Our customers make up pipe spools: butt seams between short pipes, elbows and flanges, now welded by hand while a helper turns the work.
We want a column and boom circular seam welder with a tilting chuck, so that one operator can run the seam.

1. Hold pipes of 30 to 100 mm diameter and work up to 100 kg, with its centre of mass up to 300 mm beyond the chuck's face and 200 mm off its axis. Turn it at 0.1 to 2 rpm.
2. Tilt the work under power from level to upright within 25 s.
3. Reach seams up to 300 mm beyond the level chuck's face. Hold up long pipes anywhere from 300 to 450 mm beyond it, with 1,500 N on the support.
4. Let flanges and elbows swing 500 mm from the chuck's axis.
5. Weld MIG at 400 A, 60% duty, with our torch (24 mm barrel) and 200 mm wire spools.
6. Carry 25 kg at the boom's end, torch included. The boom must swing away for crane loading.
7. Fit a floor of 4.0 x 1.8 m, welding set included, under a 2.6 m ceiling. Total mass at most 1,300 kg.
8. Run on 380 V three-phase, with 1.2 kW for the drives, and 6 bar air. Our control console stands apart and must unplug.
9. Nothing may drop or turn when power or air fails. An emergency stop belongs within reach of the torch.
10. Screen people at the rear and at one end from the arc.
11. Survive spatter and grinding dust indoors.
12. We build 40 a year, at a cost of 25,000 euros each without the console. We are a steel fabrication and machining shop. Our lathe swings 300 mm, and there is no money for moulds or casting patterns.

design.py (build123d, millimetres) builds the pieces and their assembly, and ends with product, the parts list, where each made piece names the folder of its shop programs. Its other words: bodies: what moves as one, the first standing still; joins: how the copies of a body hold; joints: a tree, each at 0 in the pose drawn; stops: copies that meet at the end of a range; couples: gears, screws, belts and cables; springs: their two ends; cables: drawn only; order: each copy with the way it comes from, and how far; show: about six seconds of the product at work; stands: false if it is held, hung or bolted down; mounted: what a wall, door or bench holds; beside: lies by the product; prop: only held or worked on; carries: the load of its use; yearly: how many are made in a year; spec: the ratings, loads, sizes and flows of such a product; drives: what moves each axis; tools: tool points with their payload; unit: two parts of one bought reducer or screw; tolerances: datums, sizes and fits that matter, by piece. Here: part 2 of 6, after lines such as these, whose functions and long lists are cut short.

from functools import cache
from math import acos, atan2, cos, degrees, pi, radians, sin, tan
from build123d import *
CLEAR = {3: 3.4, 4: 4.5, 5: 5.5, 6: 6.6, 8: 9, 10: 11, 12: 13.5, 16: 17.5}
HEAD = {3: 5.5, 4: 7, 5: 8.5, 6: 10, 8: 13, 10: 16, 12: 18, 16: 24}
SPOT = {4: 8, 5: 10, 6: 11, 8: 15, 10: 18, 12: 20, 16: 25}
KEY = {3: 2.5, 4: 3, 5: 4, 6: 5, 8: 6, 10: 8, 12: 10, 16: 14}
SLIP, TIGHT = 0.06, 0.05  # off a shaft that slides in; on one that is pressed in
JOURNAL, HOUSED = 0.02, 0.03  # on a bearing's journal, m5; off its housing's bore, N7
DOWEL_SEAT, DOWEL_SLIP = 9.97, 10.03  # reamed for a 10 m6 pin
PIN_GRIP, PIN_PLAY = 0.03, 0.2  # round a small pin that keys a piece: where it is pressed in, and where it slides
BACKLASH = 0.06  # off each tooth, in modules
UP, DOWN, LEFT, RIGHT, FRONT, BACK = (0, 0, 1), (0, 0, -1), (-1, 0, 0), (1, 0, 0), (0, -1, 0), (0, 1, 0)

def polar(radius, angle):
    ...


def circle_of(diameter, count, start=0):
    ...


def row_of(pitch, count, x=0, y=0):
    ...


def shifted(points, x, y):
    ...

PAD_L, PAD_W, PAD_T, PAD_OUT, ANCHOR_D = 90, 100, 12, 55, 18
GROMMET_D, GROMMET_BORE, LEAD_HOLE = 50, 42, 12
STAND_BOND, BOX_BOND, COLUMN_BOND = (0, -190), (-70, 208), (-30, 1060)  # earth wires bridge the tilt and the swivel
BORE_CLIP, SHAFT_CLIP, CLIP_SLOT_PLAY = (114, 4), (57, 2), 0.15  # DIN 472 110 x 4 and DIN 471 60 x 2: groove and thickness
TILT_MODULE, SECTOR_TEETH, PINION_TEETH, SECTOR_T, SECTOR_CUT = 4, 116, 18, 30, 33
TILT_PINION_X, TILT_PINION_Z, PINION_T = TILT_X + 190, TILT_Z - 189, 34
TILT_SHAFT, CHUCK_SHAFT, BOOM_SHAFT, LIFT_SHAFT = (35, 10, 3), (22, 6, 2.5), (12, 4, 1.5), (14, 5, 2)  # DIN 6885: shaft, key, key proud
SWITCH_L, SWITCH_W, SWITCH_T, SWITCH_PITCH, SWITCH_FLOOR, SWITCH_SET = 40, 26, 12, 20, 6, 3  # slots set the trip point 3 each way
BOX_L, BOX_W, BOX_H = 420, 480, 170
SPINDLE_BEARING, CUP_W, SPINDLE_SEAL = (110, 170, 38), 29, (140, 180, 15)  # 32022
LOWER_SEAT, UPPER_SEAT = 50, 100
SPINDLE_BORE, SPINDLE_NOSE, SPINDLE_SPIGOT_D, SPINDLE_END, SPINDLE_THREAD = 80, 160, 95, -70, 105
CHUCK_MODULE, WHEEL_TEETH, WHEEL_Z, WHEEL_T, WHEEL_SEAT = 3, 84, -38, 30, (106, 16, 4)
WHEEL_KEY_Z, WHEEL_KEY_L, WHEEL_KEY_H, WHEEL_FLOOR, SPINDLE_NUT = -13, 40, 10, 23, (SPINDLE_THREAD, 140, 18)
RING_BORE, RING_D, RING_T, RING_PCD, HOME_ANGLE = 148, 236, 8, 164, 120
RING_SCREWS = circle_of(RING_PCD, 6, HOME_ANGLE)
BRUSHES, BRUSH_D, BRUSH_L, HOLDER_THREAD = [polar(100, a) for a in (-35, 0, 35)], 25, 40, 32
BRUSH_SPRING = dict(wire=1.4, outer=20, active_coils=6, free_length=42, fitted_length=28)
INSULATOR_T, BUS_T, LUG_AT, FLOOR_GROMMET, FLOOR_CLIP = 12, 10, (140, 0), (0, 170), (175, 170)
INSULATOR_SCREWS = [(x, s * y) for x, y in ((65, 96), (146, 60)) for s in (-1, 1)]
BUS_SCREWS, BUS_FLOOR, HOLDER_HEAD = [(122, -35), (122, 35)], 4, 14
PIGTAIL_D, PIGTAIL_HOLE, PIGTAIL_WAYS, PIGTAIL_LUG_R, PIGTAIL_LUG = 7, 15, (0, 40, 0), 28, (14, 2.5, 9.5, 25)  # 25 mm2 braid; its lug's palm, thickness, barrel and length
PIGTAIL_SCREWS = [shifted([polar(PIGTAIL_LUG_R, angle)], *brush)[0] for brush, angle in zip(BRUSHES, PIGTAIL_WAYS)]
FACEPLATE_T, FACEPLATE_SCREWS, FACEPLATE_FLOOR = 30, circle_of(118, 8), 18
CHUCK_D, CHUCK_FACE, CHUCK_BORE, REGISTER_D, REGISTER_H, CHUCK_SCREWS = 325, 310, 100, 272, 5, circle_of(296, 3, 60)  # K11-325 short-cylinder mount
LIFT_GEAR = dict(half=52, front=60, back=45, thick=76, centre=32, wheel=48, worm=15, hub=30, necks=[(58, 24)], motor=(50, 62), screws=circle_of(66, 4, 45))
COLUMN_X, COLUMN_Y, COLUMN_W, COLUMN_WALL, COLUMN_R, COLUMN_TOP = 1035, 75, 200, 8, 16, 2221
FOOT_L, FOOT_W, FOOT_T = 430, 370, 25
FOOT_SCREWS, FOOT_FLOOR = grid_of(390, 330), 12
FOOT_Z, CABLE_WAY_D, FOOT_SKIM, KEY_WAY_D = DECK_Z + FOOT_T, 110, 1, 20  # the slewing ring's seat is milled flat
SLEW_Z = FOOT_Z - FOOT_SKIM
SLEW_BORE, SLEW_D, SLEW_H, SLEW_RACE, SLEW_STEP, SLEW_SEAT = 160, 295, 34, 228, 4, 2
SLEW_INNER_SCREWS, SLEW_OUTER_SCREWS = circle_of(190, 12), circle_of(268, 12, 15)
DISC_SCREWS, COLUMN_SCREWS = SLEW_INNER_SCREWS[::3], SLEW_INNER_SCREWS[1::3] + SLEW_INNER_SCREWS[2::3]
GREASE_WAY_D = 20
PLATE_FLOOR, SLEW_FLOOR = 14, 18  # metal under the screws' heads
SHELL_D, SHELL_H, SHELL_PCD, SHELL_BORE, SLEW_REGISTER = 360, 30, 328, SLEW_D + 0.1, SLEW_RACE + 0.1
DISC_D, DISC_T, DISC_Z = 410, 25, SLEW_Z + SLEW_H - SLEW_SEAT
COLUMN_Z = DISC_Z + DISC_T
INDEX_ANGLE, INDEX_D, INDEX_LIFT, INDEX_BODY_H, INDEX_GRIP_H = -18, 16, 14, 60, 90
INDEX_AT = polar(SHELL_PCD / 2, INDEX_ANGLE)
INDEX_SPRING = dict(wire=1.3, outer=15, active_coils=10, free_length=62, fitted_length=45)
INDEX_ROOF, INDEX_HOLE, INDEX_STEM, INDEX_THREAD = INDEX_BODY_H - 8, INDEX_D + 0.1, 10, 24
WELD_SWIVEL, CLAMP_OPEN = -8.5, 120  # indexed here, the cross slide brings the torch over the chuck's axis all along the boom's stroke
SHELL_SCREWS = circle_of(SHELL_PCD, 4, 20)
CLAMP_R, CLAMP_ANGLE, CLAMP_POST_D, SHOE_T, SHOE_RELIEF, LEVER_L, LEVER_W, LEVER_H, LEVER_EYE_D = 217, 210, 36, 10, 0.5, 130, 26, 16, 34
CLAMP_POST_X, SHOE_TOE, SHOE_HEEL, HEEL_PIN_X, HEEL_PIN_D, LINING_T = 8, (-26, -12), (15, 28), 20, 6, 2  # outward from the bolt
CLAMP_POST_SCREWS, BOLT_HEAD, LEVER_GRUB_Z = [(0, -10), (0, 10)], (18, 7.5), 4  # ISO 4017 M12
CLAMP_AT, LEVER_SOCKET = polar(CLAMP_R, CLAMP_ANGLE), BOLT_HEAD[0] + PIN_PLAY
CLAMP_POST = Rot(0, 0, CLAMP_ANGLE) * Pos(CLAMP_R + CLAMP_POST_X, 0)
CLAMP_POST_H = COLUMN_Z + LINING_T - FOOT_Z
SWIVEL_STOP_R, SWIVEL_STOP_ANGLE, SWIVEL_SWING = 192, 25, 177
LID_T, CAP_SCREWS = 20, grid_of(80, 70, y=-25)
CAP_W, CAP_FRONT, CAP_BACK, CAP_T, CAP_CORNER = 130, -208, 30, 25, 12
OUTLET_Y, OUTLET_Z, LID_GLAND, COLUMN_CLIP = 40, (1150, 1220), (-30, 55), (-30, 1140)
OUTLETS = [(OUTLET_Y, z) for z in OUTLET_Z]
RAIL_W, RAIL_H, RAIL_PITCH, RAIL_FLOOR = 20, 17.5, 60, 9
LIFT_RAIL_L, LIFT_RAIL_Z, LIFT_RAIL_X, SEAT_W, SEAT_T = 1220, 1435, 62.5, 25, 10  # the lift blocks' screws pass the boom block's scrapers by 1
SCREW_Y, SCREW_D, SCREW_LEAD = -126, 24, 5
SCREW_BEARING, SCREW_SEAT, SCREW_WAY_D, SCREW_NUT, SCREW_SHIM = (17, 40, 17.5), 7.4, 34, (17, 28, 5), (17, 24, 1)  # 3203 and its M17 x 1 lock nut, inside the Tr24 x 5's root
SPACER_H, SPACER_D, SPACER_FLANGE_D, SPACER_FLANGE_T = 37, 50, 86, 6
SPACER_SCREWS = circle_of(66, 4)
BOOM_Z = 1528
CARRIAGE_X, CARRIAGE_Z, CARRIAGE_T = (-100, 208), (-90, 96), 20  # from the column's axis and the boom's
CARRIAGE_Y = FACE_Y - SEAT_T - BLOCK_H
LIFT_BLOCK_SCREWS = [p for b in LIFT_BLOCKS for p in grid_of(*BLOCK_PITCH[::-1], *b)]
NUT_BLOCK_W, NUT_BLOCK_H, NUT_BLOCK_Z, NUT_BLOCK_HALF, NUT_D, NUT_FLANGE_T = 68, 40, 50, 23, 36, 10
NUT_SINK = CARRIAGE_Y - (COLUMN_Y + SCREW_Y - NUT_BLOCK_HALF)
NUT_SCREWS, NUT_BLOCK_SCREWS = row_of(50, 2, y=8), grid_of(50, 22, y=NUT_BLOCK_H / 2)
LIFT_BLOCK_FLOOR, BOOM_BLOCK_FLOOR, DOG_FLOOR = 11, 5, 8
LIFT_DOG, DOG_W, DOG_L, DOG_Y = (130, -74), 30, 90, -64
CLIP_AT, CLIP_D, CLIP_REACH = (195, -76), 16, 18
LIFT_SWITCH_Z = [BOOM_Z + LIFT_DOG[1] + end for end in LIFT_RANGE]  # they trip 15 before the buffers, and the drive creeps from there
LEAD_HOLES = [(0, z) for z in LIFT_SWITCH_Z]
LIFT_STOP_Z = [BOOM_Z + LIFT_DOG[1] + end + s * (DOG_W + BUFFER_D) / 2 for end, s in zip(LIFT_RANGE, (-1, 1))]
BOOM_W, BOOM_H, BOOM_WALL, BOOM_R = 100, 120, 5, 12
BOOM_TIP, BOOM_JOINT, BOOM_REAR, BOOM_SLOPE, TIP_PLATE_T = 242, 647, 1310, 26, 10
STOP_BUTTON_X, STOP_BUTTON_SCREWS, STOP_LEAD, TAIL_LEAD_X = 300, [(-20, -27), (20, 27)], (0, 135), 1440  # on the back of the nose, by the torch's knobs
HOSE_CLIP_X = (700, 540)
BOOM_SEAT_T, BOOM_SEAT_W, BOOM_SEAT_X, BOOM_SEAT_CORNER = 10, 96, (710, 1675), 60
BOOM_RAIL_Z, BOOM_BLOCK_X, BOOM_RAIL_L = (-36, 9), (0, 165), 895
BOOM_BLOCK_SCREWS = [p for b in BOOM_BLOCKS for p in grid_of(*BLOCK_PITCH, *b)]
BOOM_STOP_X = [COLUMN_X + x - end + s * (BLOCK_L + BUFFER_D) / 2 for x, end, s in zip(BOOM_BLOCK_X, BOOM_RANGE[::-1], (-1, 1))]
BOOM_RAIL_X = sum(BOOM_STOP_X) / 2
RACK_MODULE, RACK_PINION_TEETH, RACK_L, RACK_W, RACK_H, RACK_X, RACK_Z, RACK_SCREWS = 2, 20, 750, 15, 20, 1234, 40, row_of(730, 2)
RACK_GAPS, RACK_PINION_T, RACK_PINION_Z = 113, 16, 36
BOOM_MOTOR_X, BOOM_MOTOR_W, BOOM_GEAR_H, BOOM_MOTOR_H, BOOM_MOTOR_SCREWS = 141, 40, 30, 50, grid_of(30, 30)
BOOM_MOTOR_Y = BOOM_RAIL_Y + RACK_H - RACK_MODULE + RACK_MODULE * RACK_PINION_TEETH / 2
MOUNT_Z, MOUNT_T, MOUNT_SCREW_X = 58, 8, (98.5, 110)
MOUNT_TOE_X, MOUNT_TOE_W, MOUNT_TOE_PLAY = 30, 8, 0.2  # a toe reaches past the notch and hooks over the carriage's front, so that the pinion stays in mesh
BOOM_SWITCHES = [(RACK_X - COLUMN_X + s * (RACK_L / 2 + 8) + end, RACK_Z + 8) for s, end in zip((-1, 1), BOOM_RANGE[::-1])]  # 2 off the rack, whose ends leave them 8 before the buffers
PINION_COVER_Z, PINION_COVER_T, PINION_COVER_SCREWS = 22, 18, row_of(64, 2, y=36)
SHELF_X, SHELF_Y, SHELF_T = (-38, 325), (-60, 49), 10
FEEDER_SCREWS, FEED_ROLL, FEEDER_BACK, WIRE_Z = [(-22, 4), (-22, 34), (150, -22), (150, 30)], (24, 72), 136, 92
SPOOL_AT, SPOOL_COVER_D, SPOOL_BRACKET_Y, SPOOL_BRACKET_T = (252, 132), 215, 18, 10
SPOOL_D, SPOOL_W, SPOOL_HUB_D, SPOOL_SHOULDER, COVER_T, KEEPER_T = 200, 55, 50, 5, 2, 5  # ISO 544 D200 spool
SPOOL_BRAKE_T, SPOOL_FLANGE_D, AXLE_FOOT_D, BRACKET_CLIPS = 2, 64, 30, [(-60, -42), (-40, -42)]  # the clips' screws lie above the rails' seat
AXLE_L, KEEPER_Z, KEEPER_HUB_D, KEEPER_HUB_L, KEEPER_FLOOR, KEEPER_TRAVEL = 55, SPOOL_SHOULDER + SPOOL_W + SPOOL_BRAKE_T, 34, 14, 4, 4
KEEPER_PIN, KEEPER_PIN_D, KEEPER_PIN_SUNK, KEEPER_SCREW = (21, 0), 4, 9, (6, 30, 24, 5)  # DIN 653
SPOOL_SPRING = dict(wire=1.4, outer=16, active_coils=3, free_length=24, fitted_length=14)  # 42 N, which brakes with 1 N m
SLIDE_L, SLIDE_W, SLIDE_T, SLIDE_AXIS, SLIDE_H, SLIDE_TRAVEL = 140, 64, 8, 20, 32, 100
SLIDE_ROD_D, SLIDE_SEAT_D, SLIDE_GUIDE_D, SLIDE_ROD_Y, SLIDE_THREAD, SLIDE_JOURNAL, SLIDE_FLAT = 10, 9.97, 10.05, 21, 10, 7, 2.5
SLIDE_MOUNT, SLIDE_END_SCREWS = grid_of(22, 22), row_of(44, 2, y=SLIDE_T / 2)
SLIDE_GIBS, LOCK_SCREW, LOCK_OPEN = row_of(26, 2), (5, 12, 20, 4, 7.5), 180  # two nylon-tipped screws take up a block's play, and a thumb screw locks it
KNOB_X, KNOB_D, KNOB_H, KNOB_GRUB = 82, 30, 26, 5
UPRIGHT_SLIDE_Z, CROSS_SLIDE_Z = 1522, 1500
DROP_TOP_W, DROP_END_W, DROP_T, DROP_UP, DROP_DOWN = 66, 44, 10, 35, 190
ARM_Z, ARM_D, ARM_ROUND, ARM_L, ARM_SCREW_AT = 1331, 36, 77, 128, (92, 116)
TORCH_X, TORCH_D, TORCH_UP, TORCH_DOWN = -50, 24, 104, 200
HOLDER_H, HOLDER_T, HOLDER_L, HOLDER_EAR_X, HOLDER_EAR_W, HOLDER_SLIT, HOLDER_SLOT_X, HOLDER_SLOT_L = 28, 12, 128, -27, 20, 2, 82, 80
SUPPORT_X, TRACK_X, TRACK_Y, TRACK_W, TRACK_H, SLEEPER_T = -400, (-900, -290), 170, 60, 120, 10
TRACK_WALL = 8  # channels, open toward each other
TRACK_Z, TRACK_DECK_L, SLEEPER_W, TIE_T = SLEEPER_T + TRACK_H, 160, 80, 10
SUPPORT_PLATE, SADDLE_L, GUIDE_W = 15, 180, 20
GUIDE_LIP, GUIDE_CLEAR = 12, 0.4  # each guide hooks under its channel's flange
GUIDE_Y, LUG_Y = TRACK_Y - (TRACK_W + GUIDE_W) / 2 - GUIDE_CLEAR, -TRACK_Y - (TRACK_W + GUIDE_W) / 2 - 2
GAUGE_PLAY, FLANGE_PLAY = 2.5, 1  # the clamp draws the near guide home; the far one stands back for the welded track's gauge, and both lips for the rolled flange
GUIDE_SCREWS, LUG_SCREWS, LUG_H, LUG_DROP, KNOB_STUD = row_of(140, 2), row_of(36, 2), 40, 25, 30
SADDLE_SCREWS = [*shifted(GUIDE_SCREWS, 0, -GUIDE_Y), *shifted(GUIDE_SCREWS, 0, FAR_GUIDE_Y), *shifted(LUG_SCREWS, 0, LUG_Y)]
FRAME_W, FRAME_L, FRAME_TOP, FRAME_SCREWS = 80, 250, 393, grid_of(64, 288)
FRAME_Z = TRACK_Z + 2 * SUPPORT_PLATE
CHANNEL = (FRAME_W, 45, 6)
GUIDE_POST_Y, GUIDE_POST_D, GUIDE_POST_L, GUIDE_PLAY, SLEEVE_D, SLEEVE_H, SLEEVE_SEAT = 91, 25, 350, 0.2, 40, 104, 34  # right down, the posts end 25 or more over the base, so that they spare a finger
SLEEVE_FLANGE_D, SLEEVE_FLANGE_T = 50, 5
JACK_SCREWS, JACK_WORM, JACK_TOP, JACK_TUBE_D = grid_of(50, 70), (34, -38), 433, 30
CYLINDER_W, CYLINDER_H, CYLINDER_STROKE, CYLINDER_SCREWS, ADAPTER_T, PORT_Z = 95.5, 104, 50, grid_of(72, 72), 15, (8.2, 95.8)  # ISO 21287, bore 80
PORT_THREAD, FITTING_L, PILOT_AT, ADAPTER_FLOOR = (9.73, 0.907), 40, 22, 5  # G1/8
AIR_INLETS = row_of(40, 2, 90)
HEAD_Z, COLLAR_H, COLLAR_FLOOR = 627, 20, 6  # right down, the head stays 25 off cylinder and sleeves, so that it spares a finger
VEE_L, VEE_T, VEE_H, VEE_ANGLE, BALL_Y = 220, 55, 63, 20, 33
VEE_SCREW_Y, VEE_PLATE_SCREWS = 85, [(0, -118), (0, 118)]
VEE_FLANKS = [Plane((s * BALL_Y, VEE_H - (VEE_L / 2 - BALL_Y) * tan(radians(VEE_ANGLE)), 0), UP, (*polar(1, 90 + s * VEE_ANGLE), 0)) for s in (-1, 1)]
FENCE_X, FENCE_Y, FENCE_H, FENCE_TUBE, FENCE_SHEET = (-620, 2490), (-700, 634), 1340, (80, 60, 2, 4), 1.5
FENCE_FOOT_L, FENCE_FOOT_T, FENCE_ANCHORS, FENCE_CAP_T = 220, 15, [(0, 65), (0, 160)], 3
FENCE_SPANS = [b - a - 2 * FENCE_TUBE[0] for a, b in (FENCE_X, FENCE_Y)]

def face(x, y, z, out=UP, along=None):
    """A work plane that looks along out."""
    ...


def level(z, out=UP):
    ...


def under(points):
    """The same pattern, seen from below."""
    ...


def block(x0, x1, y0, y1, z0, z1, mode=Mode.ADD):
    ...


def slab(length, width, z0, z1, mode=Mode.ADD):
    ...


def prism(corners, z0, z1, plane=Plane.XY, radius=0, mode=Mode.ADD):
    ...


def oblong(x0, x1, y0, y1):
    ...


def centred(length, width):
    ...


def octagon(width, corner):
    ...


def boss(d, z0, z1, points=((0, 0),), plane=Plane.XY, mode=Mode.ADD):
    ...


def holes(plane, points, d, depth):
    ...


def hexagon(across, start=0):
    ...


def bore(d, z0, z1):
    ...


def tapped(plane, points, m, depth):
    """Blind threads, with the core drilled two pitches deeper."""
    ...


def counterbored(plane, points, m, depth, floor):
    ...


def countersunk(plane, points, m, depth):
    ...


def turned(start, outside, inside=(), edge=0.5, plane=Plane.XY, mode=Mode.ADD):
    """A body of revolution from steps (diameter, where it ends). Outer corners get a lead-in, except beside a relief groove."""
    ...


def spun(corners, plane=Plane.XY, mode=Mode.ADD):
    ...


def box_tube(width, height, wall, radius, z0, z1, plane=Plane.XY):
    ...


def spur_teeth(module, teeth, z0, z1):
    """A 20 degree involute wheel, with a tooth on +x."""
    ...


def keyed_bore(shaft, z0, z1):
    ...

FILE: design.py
def make_spindle():
    with BuildPart() as spindle:
        turned(SPINDLE_END, [(SPINDLE_THREAD, WHEEL_Z - 3), (SPINDLE_THREAD - 3, WHEEL_Z + 1), (WHEEL_SEAT[0] - SLIP, LOWER_SEAT - SPINDLE_BEARING[2] + 2),
                             (SPINDLE_BEARING[0] + JOURNAL, UPPER_SEAT + SPINDLE_BEARING[2]), (SPINDLE_SEAL[0], SPINDLE_NOSE), (SPINDLE_SPIGOT_D - SLIP, SPINDLE_NOSE + 10)],
               [(SPINDLE_BORE, SPINDLE_NOSE + 10)], edge=1)
        with BuildSketch(face(WHEEL_SEAT[0] / 2 + WHEEL_SEAT[2], 0, WHEEL_KEY_Z, RIGHT, UP)):
            SlotOverall(WHEEL_KEY_L, WHEEL_SEAT[1])
        extrude(amount=-WHEEL_KEY_H, mode=Mode.SUBTRACT)
        tapped(level(SPINDLE_NOSE), FACEPLATE_SCREWS, 8, 14)
    return spindle.part


def make_spindle_gear():
    height = LOWER_SEAT - SPINDLE_BEARING[2] - WHEEL_Z
    with BuildPart() as wheel:
        spur_teeth(CHUCK_MODULE, WHEEL_TEETH, 0, WHEEL_T)
        turned(1, [(SPINDLE_SEAL[0], height - 2), (128, height)])
        keyed_bore(WHEEL_SEAT, 0, height)
        counterbored(level(WHEEL_T), RING_SCREWS, 6, WHEEL_T, WHEEL_FLOOR)
    return wheel.part


def make_chuck_pinion():
    with BuildPart() as pinion:
        spur_teeth(CHUCK_MODULE, PINION_TEETH, 0, PINION_T)
        keyed_bore(CHUCK_SHAFT, 0, PINION_T)
    return pinion.part


def make_faceplate():
    top = FACEPLATE_T + REGISTER_H
    with BuildPart() as plate:
        boss(CHUCK_D, 0, FACEPLATE_T)
        boss(REGISTER_D - SLIP, FACEPLATE_T, top)
        bore(SPINDLE_SPIGOT_D, 0, top)
        counterbored(level(top), FACEPLATE_SCREWS, 8, top, FACEPLATE_FLOOR)
        counterbored(level(0, DOWN), CHUCK_SCREWS, 16, FACEPLATE_T, 12)
    return plate.part


def make_current_ring():
    with BuildPart() as ring:
        boss(RING_D, 0, RING_T)
        bore(RING_BORE, 0, RING_T)
        holes(level(RING_T), RING_SCREWS, 6, RING_T)
    return ring.part


def make_brush_insulator():
    with BuildPart() as plate:
        prism([(50, -108), (95, -108), (160, -70), (160, 70), (95, 108), (50, 108)], 0, INSULATOR_T, radius=8)
        holes(level(INSULATOR_T), BRUSHES, HOLDER_THREAD + 1, INSULATOR_T)
        holes(level(INSULATOR_T), INSULATOR_SCREWS, CLEAR[8], INSULATOR_T)
        counterbored(level(INSULATOR_T), BUS_SCREWS, 5, INSULATOR_T, BUS_FLOOR)  # the heads stay 3 clear of the steel
    return plate.part


def make_bus_plate():
    with BuildPart() as bus:
        prism([(56, -82), (108, -82), (156, -16), (156, 16), (108, 82), (56, 82)], 0, BUS_T, radius=6)
        holes(level(BUS_T), BRUSHES, HOLDER_THREAD, BUS_T)  # M32 x 1.5
        holes(level(BUS_T), BUS_SCREWS, 5, BUS_T)
        holes(level(BUS_T), [LUG_AT], 8, BUS_T)
        holes(level(BUS_T), PIGTAIL_SCREWS, 6, BUS_T)
    return bus.part


def make_brush_holder():
    """Its shoulder lies on z = 0; it screws into the bus plate, so that no plastic carries the contact's pressure. The pigtail leaves through its floor."""
    mouth = WHEEL_Z - RING_T + BOX_H / 2 + INSULATOR_T + BUS_T
    floor = mouth - BRUSH_L - BRUSH_SPRING["fitted_length"]
    with BuildPart() as holder:
        turned(-HOLDER_HEAD, [(40, 0), (HOLDER_THREAD - 2.4, 3), (HOLDER_THREAD, BUS_T + 2), (HOLDER_THREAD - 2.4, mouth - 6)], [(0, floor), (BRUSH_D + 0.2, mouth - 6)])
        bore(PIGTAIL_HOLE, -HOLDER_HEAD, floor)
        for x in (-24, 18):
            block(x, x + 6, -20, 20, -HOLDER_HEAD, -4, Mode.SUBTRACT)
    return holder.part


def coil(spring):
    boss(spring["outer"], 0, spring["fitted_length"])
    bore(spring["outer"] - 2 * spring["wire"], 0, spring["fitted_length"])


def make_brush_spring():
    with BuildPart() as spring:
        coil(BRUSH_SPRING)
    return spring.part


# Swivel

def make_foot_plate():
    """A key reaches the inner ring's screws through it."""
    with BuildPart() as foot:
        slab(FOOT_L, FOOT_W, 0, FOOT_T)
        bore(SHELL_D + 1, FOOT_T - FOOT_SKIM, FOOT_T)
        bore(CABLE_WAY_D, 0, FOOT_T)
        holes(level(FOOT_T), DISC_SCREWS, KEY_WAY_D, FOOT_T)
        counterbored(level(0, DOWN), under(SLEW_OUTER_SCREWS + SHELL_SCREWS), 10, FOOT_T, PLATE_FLOOR)
        counterbored(level(FOOT_T), FOOT_SCREWS, 12, FOOT_T, FOOT_FLOOR)
        counterbored(Plane(CLAMP_POST * Rot(180, 0, 0)), CLAMP_POST_SCREWS, 8, FOOT_T, PLATE_FLOOR)
        holes(level(FOOT_T), [polar(SWIVEL_STOP_R, SWIVEL_STOP_ANGLE)], DOWEL_SEAT, FOOT_T)
    return foot.part


def make_swivel_housing():
    with BuildPart() as ring:
        boss(SHELL_D, 0, SHELL_H)
        bore(SHELL_BORE, 0, SHELL_H)
        holes(level(SHELL_H), circle_of(SHELL_PCD, 4, INDEX_ANGLE) + [polar(SHELL_PCD / 2, INDEX_ANGLE + WELD_SWIVEL)], INDEX_HOLE, SHELL_H)
        tapped(level(0, DOWN), under(SHELL_SCREWS), 10, 20)
        holes(face(0, SHELL_D / 2, SHELL_H / 2, BACK), [(0, 0)], GREASE_WAY_D, SHELL_D / 4)
    return ring.part


def make_swivel_disc():
    with BuildPart() as disc:
        boss(DISC_D, 0, DISC_T)
        bore(SLEW_REGISTER, 0, SLEW_SEAT)
        bore(CABLE_WAY_D, 0, DISC_T)
        tapped(level(SLEW_SEAT, DOWN), DISC_SCREWS, 10, 15)
        holes(level(DISC_T), COLUMN_SCREWS, CLEAR[10], DISC_T)
        holes(level(DISC_T), [INDEX_AT], INDEX_THREAD, DISC_T)  # M24 x 1.5
        holes(level(DISC_T), [polar(-SWIVEL_STOP_R, SWIVEL_STOP_ANGLE)], DOWEL_SEAT, DISC_T)
    return disc.part


def make_clamp_post():
    """Screwed to the foot plate from below; x points away from the column."""
    with BuildPart() as post:
        turned(0, [(CLAMP_POST_D, CLAMP_POST_H)])
        tapped(level(0, DOWN), CLAMP_POST_SCREWS, 8, 14)
        tapped(level(CLAMP_POST_H), [(-CLAMP_POST_X, 0)], 12, 26)
        holes(level(CLAMP_POST_H), [(HEEL_PIN_X - CLAMP_POST_X, 0)], HEEL_PIN_D - PIN_GRIP, 13)
    return post.part


def make_clamp_shoe():
    """A strap: its lined toe bears on the disc, and its heel on the post, where a pin keeps it from turning. 100 N on the lever hold 230 N m."""
    half = CLAMP_POST_D / 2
    with BuildPart() as shoe:
        prism(oblong(SHOE_TOE[0], SHOE_HEEL[1], -half, half), 0, SHOE_T, radius=3)
        block(SHOE_TOE[1], SHOE_HEEL[0], -half, half, 0, SHOE_RELIEF, Mode.SUBTRACT)
        bore(12.5, 0, SHOE_T)
        holes(level(SHOE_T), [(HEEL_PIN_X, 0)], HEEL_PIN_D + PIN_PLAY, SHOE_T)
    return shoe.part


def make_clamp_lever():
    """It drops over the bolt's head in any of six places, once that is screwed home."""
    with BuildPart() as lever:
        with BuildSketch() as plan:
            Circle(LEVER_EYE_D / 2)
            Polygon(*oblong(-LEVER_L, 0, -LEVER_W / 2, LEVER_W / 2), align=None)
            fillet(plan.vertices().filter_by(lambda v: v.X < -1), 8)
            Polygon(*hexagon(LEVER_SOCKET), align=None, mode=Mode.SUBTRACT)
        extrude(amount=LEVER_H)
        holes(face(0, LEVER_EYE_D / 2, LEVER_GRUB_Z, BACK), [(0, 0)], 5, LEVER_EYE_D / 2)
    return lever.part


def make_index_body():
    with BuildPart() as body:
        turned(-DISC_T, [(INDEX_THREAD, -3), (INDEX_THREAD - 2.4, 0), (30, 32), (24, INDEX_BODY_H)], [(INDEX_D, INDEX_ROOF), (0, INDEX_BODY_H)])
        bore(INDEX_STEM + 0.2, INDEX_ROOF, INDEX_BODY_H)
        for x in (-16, 11):
            block(x, x + 5, -14, 14, INDEX_BODY_H - 12, INDEX_BODY_H, Mode.SUBTRACT)
    return body.part


def make_index_pin():
    tip = SLEW_Z + SHELL_H - COLUMN_Z - INDEX_LIFT + 2
    with BuildPart() as pin:
        turned(tip, [(INDEX_D - SLIP, INDEX_ROOF - INDEX_SPRING["fitted_length"]), (12, INDEX_ROOF - INDEX_LIFT), (INDEX_STEM, INDEX_BODY_H + 10)], edge=0.6)
    return pin.part


def make_index_spring():
    with BuildPart() as spring:
        coil(INDEX_SPRING)
    return spring.part


def make_index_grip():
    """Set on its pin with thread lock."""
    with BuildPart() as grip:
        turned(0, [(18, INDEX_GRIP_H)], edge=1)
        tapped(level(0, DOWN), [(0, 0)], INDEX_STEM, 13)
    return grip.part


# Column and lift

def make_column_tube():
    """Heights are above the floor, less COLUMN_Z."""
    with BuildPart() as tube:
        box_tube(COLUMN_W, COLUMN_W, COLUMN_WALL, COLUMN_R, 0, COLUMN_TOP - COLUMN_Z)
        side = face(COLUMN_W / 2, 0, -COLUMN_Z, RIGHT)
        holes(side, OUTLETS, GROMMET_D, COLUMN_WALL)
        holes(side, [(DOG_Y, z) for z in LIFT_STOP_Z], 8, COLUMN_WALL)
        holes(side, [p for z in LIFT_SWITCH_Z for p in row_of(SWITCH_PITCH, 2, DOG_Y, z)], 4, COLUMN_WALL)
        holes(side, [COLUMN_BOND, COLUMN_CLIP], 6, COLUMN_WALL)
        holes(side, LEAD_HOLES, LEAD_HOLE, COLUMN_WALL)
    return tube.part


def column_plug():
    inside = COLUMN_W - 2 * COLUMN_WALL - 0.2
    prism(centred(inside, inside), 0, LID_T, radius=COLUMN_R - COLUMN_WALL)


def make_column_lid():
    with BuildPart() as lid:
        column_plug()
        holes(level(LID_T), CAP_SCREWS, 10, LID_T)
        holes(level(LID_T), [LID_GLAND], 16, LID_T)  # M16 x 1.5
    return lid.part


def make_column_foot():
    """Welded flush into the tube; the slewing ring's screws come up into it through the disc."""
    with BuildPart() as foot:
        column_plug()
        bore(CABLE_WAY_D, 0, LID_T)
        holes(level(LID_T), COLUMN_SCREWS, 10, LID_T)
    return foot.part


def rail_holes(length):
    return row_of(RAIL_PITCH, length // RAIL_PITCH + 1)


def make_lift_rail_seat():
    with BuildPart() as seat:
        slab(LIFT_RAIL_L, SEAT_W, 0, SEAT_T)
        holes(level(SEAT_T), rail_holes(LIFT_RAIL_L), 5, SEAT_T)
    return seat.part


def make_cap_plate():
    half = CAP_W / 2
    with BuildPart() as cap:
        prism([(-half, CAP_BACK), (-half, CAP_FRONT + CAP_CORNER), (CAP_CORNER - half, CAP_FRONT), (half - CAP_CORNER, CAP_FRONT), (half, CAP_FRONT + CAP_CORNER), (half, CAP_BACK)], 0, CAP_T)
        top = level(CAP_T)
        holes(top, [(0, SCREW_Y)], SCREW_BEARING[1] - HOUSED, CAP_T - SCREW_SEAT)
        holes(top, [(0, SCREW_Y)], SCREW_WAY_D, CAP_T)
        counterbored(top, CAP_SCREWS, 10, CAP_T, PLATE_FLOOR)
        counterbored(level(0, DOWN), under(shifted(SPACER_SCREWS, 0, SCREW_Y)), 5, CAP_T, PLATE_FLOOR)
    return cap.part


def make_gearbox_spacer():
    """Its foot keeps the screw's bearing in its seat; holes in it let the key through to the reducer's screws."""
    with BuildPart() as spacer:
        turned(0, [(SPACER_FLANGE_D, SPACER_FLANGE_T), (SPACER_D, SPACER_H - 5), (80, SPACER_H)], [(SCREW_WAY_D, SPACER_H)])
        holes(level(SPACER_FLANGE_T), SPACER_SCREWS, 5, SPACER_FLANGE_T)
        holes(level(SPACER_FLANGE_T), LIFT_GEAR["screws"], SPOT[5], SPACER_FLANGE_T)
        holes(level(SPACER_H), LIFT_GEAR["screws"], CLEAR[5], 5)
    return spacer.part


def make_carriage_plate():
    """Its back lies on z = 0, toward the column."""
    with BuildPart() as plate:
        prism(oblong(*CARRIAGE_X, *CARRIAGE_Z), 0, CARRIAGE_T, radius=3)
        with BuildSketch() as notch:  # for the boom's motor and pinion
            Polygon((84.5, 110), (84.5, MOUNT_Z), (BOOM_MOTOR_X - 24, MOUNT_Z), (BOOM_MOTOR_X - 24, 31), (BOOM_MOTOR_X + 24, 31), (BOOM_MOTOR_X + 24, 110), align=None)
            fillet([v for v in notch.vertices() if v.Y < 40 or (v.X < 90 and v.Y < 100)], 6.5)
        extrude(amount=CARRIAGE_T, dir=UP, mode=Mode.SUBTRACT)
        prism(oblong(-NUT_BLOCK_W / 2 - 1, NUT_BLOCK_W / 2 + 1, NUT_BLOCK_Z - NUT_FLANGE_T - 30, 110), 0, NUT_SINK, radius=6.5, mode=Mode.SUBTRACT)
        front = level(CARRIAGE_T)
        counterbored(front, LIFT_BLOCK_SCREWS, 5, CARRIAGE_T, LIFT_BLOCK_FLOOR)
        counterbored(level(0, DOWN), under(BOOM_BLOCK_SCREWS), 5, CARRIAGE_T, BOOM_BLOCK_FLOOR)
        counterbored(front, [LIFT_DOG], 12, CARRIAGE_T, DOG_FLOOR)
        holes(front, shifted(NUT_BLOCK_SCREWS, 0, NUT_BLOCK_Z), CLEAR[6], CARRIAGE_T)
        tapped(level(0, DOWN), under([CLIP_AT]), 6, 12)
        tapped(front, [(x, z + dz) for x, z in BOOM_SWITCHES for dz, _ in row_of(SWITCH_PITCH, 2)], 4, 10)
        tapped(level(0, DOWN), under(shifted(PINION_COVER_SCREWS, BOOM_MOTOR_X, 0)), 4, 9)
        tapped(face(0, MOUNT_Z, CARRIAGE_T / 2, BACK), [(x, 0) for x in MOUNT_SCREW_X], 6, 10)
    return plate.part


def make_nut_housing():
    with BuildPart() as housing:
        slab(NUT_BLOCK_W, 2 * NUT_BLOCK_HALF, 0, NUT_BLOCK_H)
        bore(NUT_D, 0, NUT_BLOCK_H)
        tapped(level(0, DOWN), under(NUT_SCREWS), 6, 12)
        tapped(face(0, -NUT_BLOCK_HALF, 0, FRONT), NUT_BLOCK_SCREWS, 6, 12)
    return housing.part


def make_lift_dog():
    with BuildPart() as dog:
        slab(DOG_W, DOG_W, 0, DOG_L)
        tapped(level(0, DOWN), [(0, 0)], 12, 21)
    return dog.part


# Boom

def make_boom_nose():
    with BuildPart() as tube:
        box_tube(BOOM_W, BOOM_H, BOOM_WALL, BOOM_R, 0, BOOM_JOINT - BOOM_TIP, Plane.YZ)
        station = face(STOP_BUTTON_X - BOOM_TIP, BOOM_W / 2, 0, BACK, UP)
        holes(station, STOP_BUTTON_SCREWS, 4, BOOM_WALL)
        holes(station, [STOP_LEAD], LEAD_HOLE, BOOM_WALL)
        holes(level(BOOM_H / 2), [(HOSE_CLIP_X[1] - BOOM_TIP, CLIP_REACH)], 6, BOOM_WALL)
    return tube.part


def make_boom_tube():
    top, run = BOOM_REAR - BOOM_JOINT, BOOM_H / tan(radians(BOOM_SLOPE))
    with BuildPart() as tube:
        box_tube(BOOM_W, BOOM_H, BOOM_WALL, BOOM_R, 0, top + run + 1, Plane.YZ)
        split(bisect_by=Plane((top, 0, BOOM_H / 2), z_dir=(sin(radians(BOOM_SLOPE)), 0, cos(radians(BOOM_SLOPE)))), keep=Keep.BOTTOM)
        holes(level(BOOM_H / 2), [(HOSE_CLIP_X[0] - BOOM_JOINT, CLIP_REACH)], 6, BOOM_WALL)
        holes(level(-BOOM_H / 2, DOWN), [(TAIL_LEAD_X - BOOM_JOINT, 0)], LEAD_HOLE, BOOM_WALL)
    return tube.part


def make_boom_tip_plate():
    with BuildPart() as plate:
        prism(centred(BOOM_H, BOOM_W), 0, TIP_PLATE_T, radius=BOOM_R)
        holes(level(TIP_PLATE_T), shifted(SLIDE_MOUNT, UPRIGHT_SLIDE_Z - BOOM_Z, 0), 5, TIP_PLATE_T)
    return plate.part


def make_boom_rail_seat():
    """Measured from the middle of the rails; they lie on z = 0."""
    (x0, x1), half = (x - BOOM_RAIL_X for x in BOOM_SEAT_X), BOOM_SEAT_W / 2
    with BuildPart() as seat:
        prism([(x0, -half), (x1, -half), (x1, half - BOOM_SEAT_CORNER), (x1 - BOOM_SEAT_CORNER, half), (x0, half)], 0, BOOM_SEAT_T)
        back = level(BOOM_SEAT_T)
        holes(back, [p for z in BOOM_RAIL_Z for p in shifted(rail_holes(BOOM_RAIL_L), 0, z)] + shifted(RACK_SCREWS, RACK_X - BOOM_RAIL_X, RACK_Z), 5, BOOM_SEAT_T)
        holes(back, [(x - BOOM_RAIL_X, BOOM_RAIL_Z[0]) for x in BOOM_STOP_X], 8, BOOM_SEAT_T)
    return seat.part


def make_boom_rack():
    """A gap lies at its middle."""
    pitch, lean, depth = pi * RACK_MODULE, tan(radians(20)), 2.25 * RACK_MODULE
    mouth = pitch / 4 + (BACKLASH / 2 + lean) * RACK_MODULE
    with BuildPart() as rack:
        slab(RACK_L, RACK_W, 0, RACK_H)
        counterbored(level(RACK_H), RACK_SCREWS, 5, RACK_H, RAIL_FLOOR)
        with BuildSketch(Plane.XZ), Locations(*row_of(pitch, RACK_GAPS, y=RACK_H)):
            Polygon((-mouth, 0), (depth * lean - mouth, -depth), (mouth - depth * lean, -depth), (mouth, 0), align=None)
        extrude(amount=RACK_W, both=True, mode=Mode.SUBTRACT)
    return rack.part


def make_boom_pinion():
    with BuildPart() as pinion:
        spur_teeth(RACK_MODULE, RACK_PINION_TEETH, 0, RACK_PINION_T)
        keyed_bore(BOOM_SHAFT, 0, RACK_PINION_T)
    return pinion.part


def make_boom_pinion_cover():
    with BuildPart() as cover:
        prism(oblong(-38, 38, PINION_COVER_Z, MOUNT_Z - 1), -PINION_COVER_T, 0, radius=3)
        prism(oblong(-25, 25, PINION_COVER_Z + 6, MOUNT_Z + 20), -13, 0, radius=6.5, mode=Mode.SUBTRACT)
        holes(level(0), PINION_COVER_SCREWS, CLEAR[4], PINION_COVER_T)
    return cover.part


def make_boom_motor_mount():
    toe = CARRIAGE_Y - CARRIAGE_T - MOUNT_TOE_PLAY - BOOM_MOTOR_Y
    with BuildPart() as mount:
        prism(oblong(-49.5, 22, -23, 23), 0, MOUNT_T, radius=3)
        prism(oblong(0, MOUNT_TOE_X, toe - MOUNT_TOE_W, toe), 0, MOUNT_T, radius=1)
        bore(22.2, 0, MOUNT_T)
        countersunk(level(0, DOWN), BOOM_MOTOR_SCREWS, 4, MOUNT_T)
        holes(level(MOUNT_T), [(x - BOOM_MOTOR_X, CARRIAGE_Y - CARRIAGE_T / 2 - BOOM_MOTOR_Y) for x in MOUNT_SCREW_X], CLEAR[6], MOUNT_T)
    return mount.part


def make_feeder_shelf():
    with BuildPart() as shelf:
        prism(oblong(*SHELF_X, *SHELF_Y), 0, SHELF_T, radius=3)
        holes(level(SHELF_T), FEEDER_SCREWS, 6, SHELF_T)
    return shelf.part


def make_spool_bracket():
    with BuildPart() as bracket:
        prism([(-75, -SPOOL_AT[1]), (45, -SPOOL_AT[1]), (45, 20), (25, 40), (-25, 40), (-75, -20)], 0, SPOOL_BRACKET_T)
        bore(CLEAR[12], 0, SPOOL_BRACKET_T)
        holes(level(SPOOL_BRACKET_T), BRACKET_CLIPS, 6, SPOOL_BRACKET_T)
    return bracket.part


def make_spool_axle():
    """Of laminate, as the wire is live. Its foot passes through the plastic cover and seats on the bracket."""
    floor = KEEPER_Z - KEEPER_HUB_L - KEEPER_TRAVEL
    with BuildPart() as axle:
        turned(-COVER_T, [(AXLE_FOOT_D, 0), (SPOOL_FLANGE_D, SPOOL_SHOULDER), (SPOOL_HUB_D, AXLE_L)], [(0, floor), (KEEPER_HUB_D, AXLE_L)], edge=0.8)
        tapped(level(-COVER_T, DOWN), [(0, 0)], 12, 18)
        tapped(level(floor), [(0, 0)], 6, 13)
        holes(level(AXLE_L), [KEEPER_PIN], KEEPER_PIN_D - PIN_GRIP, KEEPER_PIN_SUNK + 2)
    return axle.part


def make_spool_keeper():
    """The brake's disc: it slides on a pin, and a thumb screw sets the spring that presses it on the spool."""
    with BuildPart() as keeper:
        turned(-KEEPER_HUB_L, [(KEEPER_HUB_D - 0.3, 0), (SPOOL_FLANGE_D, KEEPER_T)], [(0, KEEPER_FLOOR - KEEPER_HUB_L), (SPOOL_SPRING["outer"] + 2, 0), (KEEPER_SCREW[2] + 2, KEEPER_T)])
        bore(CLEAR[6], -KEEPER_HUB_L, 0)
        holes(level(KEEPER_T), [KEEPER_PIN], KEEPER_PIN_D + 2 * PIN_PLAY, KEEPER_T)
    return keeper.part


def make_spool_spring():
    with BuildPart() as spring:
        coil(SPOOL_SPRING)
    return spring.part


# Torch head: two like slides; x is the travel

def make_slide_base():
    with BuildPart() as base:
        slab(SLIDE_L, SLIDE_W, 0, SLIDE_T)
        countersunk(level(SLIDE_T), SLIDE_MOUNT, 5, SLIDE_T)
        for out in (LEFT, RIGHT):
            tapped(face(out[0] * SLIDE_L / 2, 0, 0, out, (0, out[0], 0)), SLIDE_END_SCREWS, 4, 10)
    return base.part


def make_slide_end():
    with BuildPart() as end:
        prism(oblong(-SLIDE_W / 2, SLIDE_W / 2, 0, SLIDE_H - 2), 0, SLIDE_T, radius=2)
        holes(level(SLIDE_T), row_of(2 * SLIDE_ROD_Y, 2, y=SLIDE_AXIS), SLIDE_SEAT_D, SLIDE_T)
        holes(level(SLIDE_T), [(0, SLIDE_AXIS)], SLIDE_JOURNAL, SLIDE_T)
        holes(level(SLIDE_T), SLIDE_END_SCREWS, CLEAR[4], SLIDE_T)
    return end.part


def make_slide_block():
    length = SLIDE_L - SLIDE_TRAVEL
    with BuildPart() as rider:
        slab(length, SLIDE_W, SLIDE_T + 0.5, SLIDE_H)
        end = face(length / 2, 0, SLIDE_AXIS, RIGHT)
        holes(end, row_of(2 * SLIDE_ROD_Y, 2), SLIDE_GUIDE_D, length)
        holes(end, [(0, 0)], SLIDE_THREAD, length)
        holes(end, [(0, 0)], CLEAR[SLIDE_THREAD], length / 2)
        tapped(level(SLIDE_H), SLIDE_MOUNT, 5, 10)
        for out, points in ((FRONT, SLIDE_GIBS), (BACK, [(0, 0)])):
            holes(face(0, out[1] * SLIDE_W / 2, SLIDE_AXIS, out), points, 5, SLIDE_W / 2 - SLIDE_ROD_Y)
    return rider.part


def make_slide_screw():
    half = SLIDE_L / 2 - 0.1
    with BuildPart() as screw:
        turned(-SLIDE_L / 2 - SLIDE_T, [(SLIDE_JOURNAL - SLIP, -half), (SLIDE_THREAD, half), (SLIDE_JOURNAL - SLIP, KNOB_X + 14)])
        block(SLIDE_FLAT, 5, -5, 5, KNOB_X, KNOB_X + 14, Mode.SUBTRACT)  # for the knob's set screw
    return screw.part


def make_slide_knob():
    with BuildPart() as knob:
        turned(0, [(18, 10), (KNOB_D, KNOB_H)], edge=1.5)
        bore(SLIDE_JOURNAL, 0, KNOB_H)
        holes(face(9, 0, KNOB_GRUB, RIGHT), [(0, 0)], 4, 9)
    return knob.part


def make_drop_plate():
    with BuildPart() as plate:
        prism([(-DROP_END_W / 2, -DROP_DOWN), (DROP_END_W / 2, -DROP_DOWN), (DROP_TOP_W / 2, -DROP_UP), (DROP_TOP_W / 2, DROP_UP), (-DROP_TOP_W / 2, DROP_UP), (-DROP_TOP_W / 2, -DROP_UP)], 0, DROP_T, radius=3)
        countersunk(level(DROP_T), SLIDE_MOUNT, 5, DROP_T)
        holes(level(DROP_T), [(0, ARM_Z - CROSS_SLIDE_Z)], CLEAR[10], DROP_T)
    return plate.part


def make_torch_arm():
    with BuildPart() as arm:
        turned(0, [(ARM_D, ARM_L)], edge=1)
        block(-HOLDER_T / 2, ARM_D, -ARM_D, ARM_D, ARM_ROUND, ARM_L, Mode.SUBTRACT)
        tapped(level(0, DOWN), [(0, 0)], 10, 19)
        holes(face(-HOLDER_T / 2, 0, 0, RIGHT), [(0, z) for z in ARM_SCREW_AT], 6, ARM_D)
    return arm.part


def make_torch_holder():
    with BuildPart() as holder:
        with BuildSketch(level(-HOLDER_H / 2)) as plan:
            Circle(TORCH_D / 2 + 7)
            Polygon(*oblong(0, HOLDER_L, -HOLDER_T / 2, HOLDER_T / 2), align=None)
            Polygon(*oblong(HOLDER_EAR_X - 8, 0, -HOLDER_EAR_W / 2, HOLDER_EAR_W / 2), align=None)
            fillet([v for v in plan.vertices() if abs(v.X) < TORCH_D and abs(v.Y) > 1], 5.5)
            Circle(TORCH_D / 2, mode=Mode.SUBTRACT)
        extrude(amount=HOLDER_H)
        block(HOLDER_EAR_X - 8, 0, -HOLDER_SLIT / 2, HOLDER_SLIT / 2, -HOLDER_H, HOLDER_H, Mode.SUBTRACT)
        ear = face(HOLDER_EAR_X, -HOLDER_EAR_W / 2, 0, FRONT)
        holes(ear, [(0, 0)], 5, HOLDER_EAR_W)
        holes(ear, [(0, 0)], CLEAR[5], HOLDER_EAR_W / 2)
        with BuildSketch(Plane.XZ), Locations((HOLDER_SLOT_X, 0)):  # sets the torch's reach
            SlotOverall(HOLDER_SLOT_L, CLEAR[6])
        extrude(amount=HOLDER_T, both=True, mode=Mode.SUBTRACT)
    return holder.part


# Pipe support

def make_track_beam():
    """Its back lies on z = 0."""
    length = TRACK_X[1] - TRACK_X[0]
    with BuildPart() as beam:
        slab(length, TRACK_H, 0, TRACK_W)
        slab(length, TRACK_H - 2 * TRACK_WALL, TRACK_WALL, TRACK_W, Mode.SUBTRACT)
    return beam.part


def make_track_sleeper():
    with BuildPart() as sleeper:
        prism(centred(SLEEPER_W, 2 * TRACK_Y + 170), 0, SLEEPER_T, radius=3)
        holes(level(SLEEPER_T), [(0, s * (TRACK_Y + 58)) for s in (-1, 1)], ANCHOR_D, SLEEPER_T)
    return sleeper.part


def make_track_deck():
    with BuildPart() as deck:
        slab(TRACK_DECK_L, 2 * TRACK_Y + TRACK_W, 0, SUPPORT_PLATE)
    return deck.part


def make_track_tie():
    with BuildPart() as tie:
        slab(2 * TRACK_Y + TRACK_W, TRACK_H, 0, TIE_T)
        holes(level(TIE_T), AIR_INLETS, 16, TIE_T)  # M16 x 1.5
    return tie.part

def make_saddle_plate():
    with BuildPart() as saddle:
        block(-SADDLE_L / 2, SADDLE_L / 2, LUG_Y - 14, TRACK_Y + TRACK_W / 2, 0, SUPPORT_PLATE)
        holes(level(SUPPORT_PLATE), FRAME_SCREWS, 10, SUPPORT_PLATE)
        countersunk(level(SUPPORT_PLATE), SADDLE_SCREWS, 8, SUPPORT_PLATE)
    return saddle.part


def make_saddle_guide():
    with BuildPart() as guide:
        block(-SADDLE_L / 2, SADDLE_L / 2, -GUIDE_W / 2, GUIDE_W / 2 + GUIDE_LIP, -GUIDE_W, 0)
        block(-SADDLE_L / 2, SADDLE_L / 2, GUIDE_W / 2, GUIDE_W / 2 + GUIDE_LIP, -TRACK_WALL - FLANGE_PLAY, 0, Mode.SUBTRACT)
        holes(level(0), GUIDE_SCREWS, 8, GUIDE_W)
    return guide.part


def make_saddle_lug():
    with BuildPart() as lug:
        slab(60, GUIDE_W, -LUG_H, 0)
        tapped(level(0), LUG_SCREWS, 8, 14)
        holes(face(0, -GUIDE_W / 2, -LUG_DROP, FRONT), [(0, 0)], 10, GUIDE_W)
    return lug.part


def make_support_base():
    with BuildPart() as base:
        prism(centred(FRAME_W + 24, FRAME_L + 70), 0, SUPPORT_PLATE, radius=3)
        holes(level(SUPPORT_PLATE), FRAME_SCREWS, CLEAR[10], SUPPORT_PLATE)
    return base.part


def make_support_upright():
    width, leg, wall = CHANNEL
    with BuildPart() as channel:
        block(-width / 2, width / 2, 0, leg, 0, FRAME_TOP - SUPPORT_PLATE - FRAME_Z)
        block(wall - width / 2, width / 2 - wall, wall, leg, 0, FRAME_TOP, Mode.SUBTRACT)
    return channel.part


def make_support_top():
    with BuildPart() as top:
        slab(FRAME_W, FRAME_L, 0, SUPPORT_PLATE)
        bore(JACK_TUBE_D + 1, 0, SUPPORT_PLATE)
        block(0, FRAME_W, -(JACK_TUBE_D + 1) / 2, (JACK_TUBE_D + 1) / 2, 0, SUPPORT_PLATE, Mode.SUBTRACT)  # the jack slides in here
        holes(level(SUPPORT_PLATE), [(0, -GUIDE_POST_Y), (0, GUIDE_POST_Y)], SLEEVE_SEAT, SUPPORT_PLATE)
        countersunk(level(SUPPORT_PLATE), JACK_SCREWS, 8, SUPPORT_PLATE)
    return top.part


def make_guide_sleeve():
    with BuildPart() as sleeve:
        turned(-SUPPORT_PLATE, [(SLEEVE_SEAT + TIGHT, 0), (SLEEVE_FLANGE_D, SLEEVE_FLANGE_T), (SLEEVE_D, SLEEVE_H)], [(GUIDE_POST_D, SLEEVE_H)])
    return sleeve.part


def make_guide_post():
    with BuildPart() as post:
        turned(-GUIDE_POST_L, [(GUIDE_POST_D - GUIDE_PLAY, 0)], edge=1)
        tapped(level(0), [(0, 0)], 8, 16)
    return post.part


def make_post_collar():
    with BuildPart() as collar:
        turned(-COLLAR_H, [(36, 0)], [(GUIDE_POST_D, -COLLAR_FLOOR), (0, 0)])
        bore(CLEAR[8], -COLLAR_FLOOR, 0)
    return collar.part


def make_cylinder_adapter():
    with BuildPart() as plate:
        prism(octagon(CYLINDER_W, 5), 0, ADAPTER_T)
        counterbored(level(0, DOWN), CYLINDER_SCREWS, 10, ADAPTER_T, ADAPTER_FLOOR)
        countersunk(level(ADAPTER_T), [(0, 0)], 8, ADAPTER_T)
    return plate.part


def make_head_plate():
    with BuildPart() as plate:
        prism(centred(84, 260), 0, SUPPORT_PLATE, radius=3)
        countersunk(level(SUPPORT_PLATE), [(0, -GUIDE_POST_Y), (0, GUIDE_POST_Y)], 8, SUPPORT_PLATE)
        countersunk(level(SUPPORT_PLATE), [(0, 0)], 12, SUPPORT_PLATE)
        holes(level(SUPPORT_PLATE), VEE_PLATE_SCREWS, 8, SUPPORT_PLATE)
    return plate.part


def make_vee_plate():
    with BuildPart() as plate:
        prism(centred(70, 256), 0, SUPPORT_PLATE, radius=3)
        countersunk(level(0, DOWN), [(0, -VEE_SCREW_Y), (0, VEE_SCREW_Y)], 8, SUPPORT_PLATE)
        counterbored(level(SUPPORT_PLATE), VEE_PLATE_SCREWS, 8, SUPPORT_PLATE, 7)
    return plate.part


def make_vee_block():
    """Drawn lying on its side: x across the pipe, y up."""
    half = VEE_L / 2
    with BuildPart() as vee:
        with BuildSketch(level(-VEE_T / 2)) as side:
            Polygon((-half, 0), (half, 0), (half, VEE_H), (0, VEE_H - half * tan(radians(VEE_ANGLE))), (-half, VEE_H), align=None)
            fillet([v for v in side.vertices() if abs(v.X) < 1], 12)
        extrude(amount=VEE_T)
        tapped(face(0, 0, 0, FRONT), row_of(2 * VEE_SCREW_Y, 2), 8, 14)
        for flank in VEE_FLANKS:
            tapped(flank, [(0, 0)], 12, 19)
    return vee.part


# Fence

def fence_tube(length):
    with BuildPart() as tube:
        box_tube(*FENCE_TUBE, 0, length)
    return tube.part


def fence_sheet(length):
    with BuildPart() as sheet:
        slab(length, FENCE_H - 2 * FENCE_TUBE[0], 0, FENCE_SHEET)
    return sheet.part


def make_fence_foot():
    width, depth = FENCE_TUBE[:2]
    with BuildPart() as foot:
        prism(oblong(-width / 2, width / 2, -depth / 2, FENCE_FOOT_L - depth / 2), 0, FENCE_FOOT_T, radius=4)
        holes(level(FENCE_FOOT_T), FENCE_ANCHORS, ANCHOR_D, FENCE_FOOT_T)
    return foot.part


def make_fence_post():
    return fence_tube(FENCE_H - FENCE_FOOT_T)


def make_rear_fence_rail():
    return fence_tube(FENCE_SPANS[0])


def make_side_fence_rail():
    return fence_tube(FENCE_SPANS[1])


def make_rear_fence_sheet():
    return fence_sheet(FENCE_SPANS[0])


def make_side_fence_sheet():
    return fence_sheet(FENCE_SPANS[1])


# Bought parts

def key_socket(plane, across, depth):
    prism(hexagon(across), -depth, 0, plane, mode=Mode.SUBTRACT)


@cache
def make_screw(size):
    """ISO 4762 cap, ISO 7380 button, ISO 10642 countersunk and ISO 4026 set screws, by their catalogue names."""
    norm, thread = size.split()
    m, length = map(int, thread[1:].split("x"))
    shank = [(0, -length), (0.4 * m, -length), (m / 2, 0.1 * m - length)]
    top, across, head = {"ISO4762": (m, KEY[m], [(m / 2, 0), (HEAD[m] / 2, 0), (HEAD[m] / 2, 0.9 * m), (HEAD[m] / 2 - 0.1 * m, m)]),
                         "ISO7380": (0.55 * m, 0.6 * m, [(m / 2, 0), (0.95 * m, 0), (0.95 * m, 0.1 * m), (0.45 * m, 0.55 * m)]),
                         "ISO10642": (0, 0.6 * m, [(m / 2, -0.62 * m), (1.12 * m, 0)]), "ISO4026": (0, m / 2, [(m / 2, 0)])}[norm]
    with BuildPart() as screw:
        spun(shank + head + [(0, top)])
        key_socket(level(top), across, 0.45 * m)
    return screw.part


def make_clamp_bolt():
    across, height = BOLT_HEAD
    with BuildPart() as bolt:
        turned(-35, [(12, 1)], edge=0.6)
        prism(hexagon(across), 0, height)
    return bolt.part


def make_thumb_screw(m, length, head, knurl, collar=0):
    with BuildPart() as screw:
        turned(-length, [(m, 0), *[(2 * m, collar)] * bool(collar), (head, collar + knurl)])
        with Locations((0, 0, collar + knurl / 2)), PolarLocations(head / 2, 36):
            Box(0.6, 0.6, knurl, rotation=(0, 0, 45), mode=Mode.SUBTRACT)
    return screw.part


def make_gib_screw():
    """The end of its nylon tip lies on z = 0."""
    with BuildPart() as screw:
        turned(0, [(2.4, 1.2), (5, 6)], edge=0.2)
        key_socket(level(6), 2.5, 2)
    return screw.part


def make_shaft_circlip():
    """DIN 471: it thins toward its lugs."""
    r, width, lug, gap = SHAFT_CLIP[0] / 2, 5.8, 7.4, 6.3
    with BuildPart() as clip:
        boss(2 * r + 1.6 * width, 0, SHAFT_CLIP[1], [(0, 0.2 * width)])
        block(-gap / 2 - 5, gap / 2 + 5, 0.9 - r - lug, 0, 0, SHAFT_CLIP[1])
        bore(2 * r, 0, SHAFT_CLIP[1])
        block(-gap / 2, gap / 2, -2 * r, 0, 0, SHAFT_CLIP[1], Mode.SUBTRACT)
        holes(level(SHAFT_CLIP[1]), row_of(gap + 5, 2, y=3 - r - lug), 2.5, SHAFT_CLIP[1])
    return clip.part


def make_bore_circlip():
    """DIN 472."""
    r, width, lug, gap = BORE_CLIP[0] / 2, 9, 10.4, 13
    with BuildPart() as clip:
        boss(2 * r, 0, BORE_CLIP[1])
        boss(2 * r - 1.6 * width, 0, BORE_CLIP[1], [(0, -0.2 * width)], mode=Mode.SUBTRACT)
        block(-gap / 2 - 7, gap / 2 + 7, 2 - r, lug - r, 0, BORE_CLIP[1])
        block(-gap / 2, gap / 2, -2 * r, 0, 0, BORE_CLIP[1], Mode.SUBTRACT)
        holes(level(BORE_CLIP[1]), row_of(gap + 7, 2, y=lug - 3.5 - r), 3.5, BORE_CLIP[1])
    return clip.part


def make_grease_nipple():
    with BuildPart() as nipple:
        spun([(0, -5.5), (2.4, -5.5), (3, -4.9), (3, 3), (2.45, 4.4), (2.45, 5.8), (3.25, 6.8), (3.25, 7.9), (1.6, 10.5), (0, 10.5)])
        prism(hexagon(7), 0, 3)
    return nipple.part


def make_clamp_lining():
    with BuildPart() as lining:
        block(SHOE_TOE[0] + 1, SHOE_TOE[1], 2 - CLAMP_POST_D / 2, CLAMP_POST_D / 2 - 2, -LINING_T, 0)
    return lining.part


def make_ring(inside, outside, height):
    with BuildPart() as ring:
        boss(outside, 0, height)
        bore(inside, 0, height)
    return ring.part


def make_pin(d, length):
    with BuildPart() as pin:
        turned(0, [(d, length)], edge=min(d / 10, 1))
    return pin.part


def make_wheel_key():
    with BuildPart() as key:
        with BuildSketch():
            SlotOverall(WHEEL_KEY_L, WHEEL_SEAT[1])
        extrude(amount=-WHEEL_KEY_H)
    return key.part


def make_lock_nut(thread, outside, height):
    with BuildPart() as nut:
        turned(0, [(outside, height)], [(thread, height)])
        with PolarLocations(outside / 2, 4):
            Box((outside - thread) / 3.5, outside / 10, 3 * height, mode=Mode.SUBTRACT)
    return nut.part


def make_shaft_seal(d, outside, width):
    r, rim = d / 2, outside / 2
    with BuildPart() as seal:
        spun([(r + 1, 0), (rim, 0), (rim, width), (rim - 2, width), (rim - 2, 2), (r + 3, 2), (r + 3, 0.7 * width), (r, 0.7 * width), (r, 0.5 * width)])
    return seal.part


def make_bearing_outer(d, outside, width):
    section = (outside - d) / 2
    with BuildPart() as ring:
        turned(0, [(outside, width)], [(outside - 0.5 * section, 0.5), (d + 0.5 * section + 0.2, 1.5), (outside - 0.5 * section, width - 1.5),
                                       (d + 0.5 * section + 0.2, width - 0.5), (outside - 0.5 * section, width)], edge=0)
    return ring.part
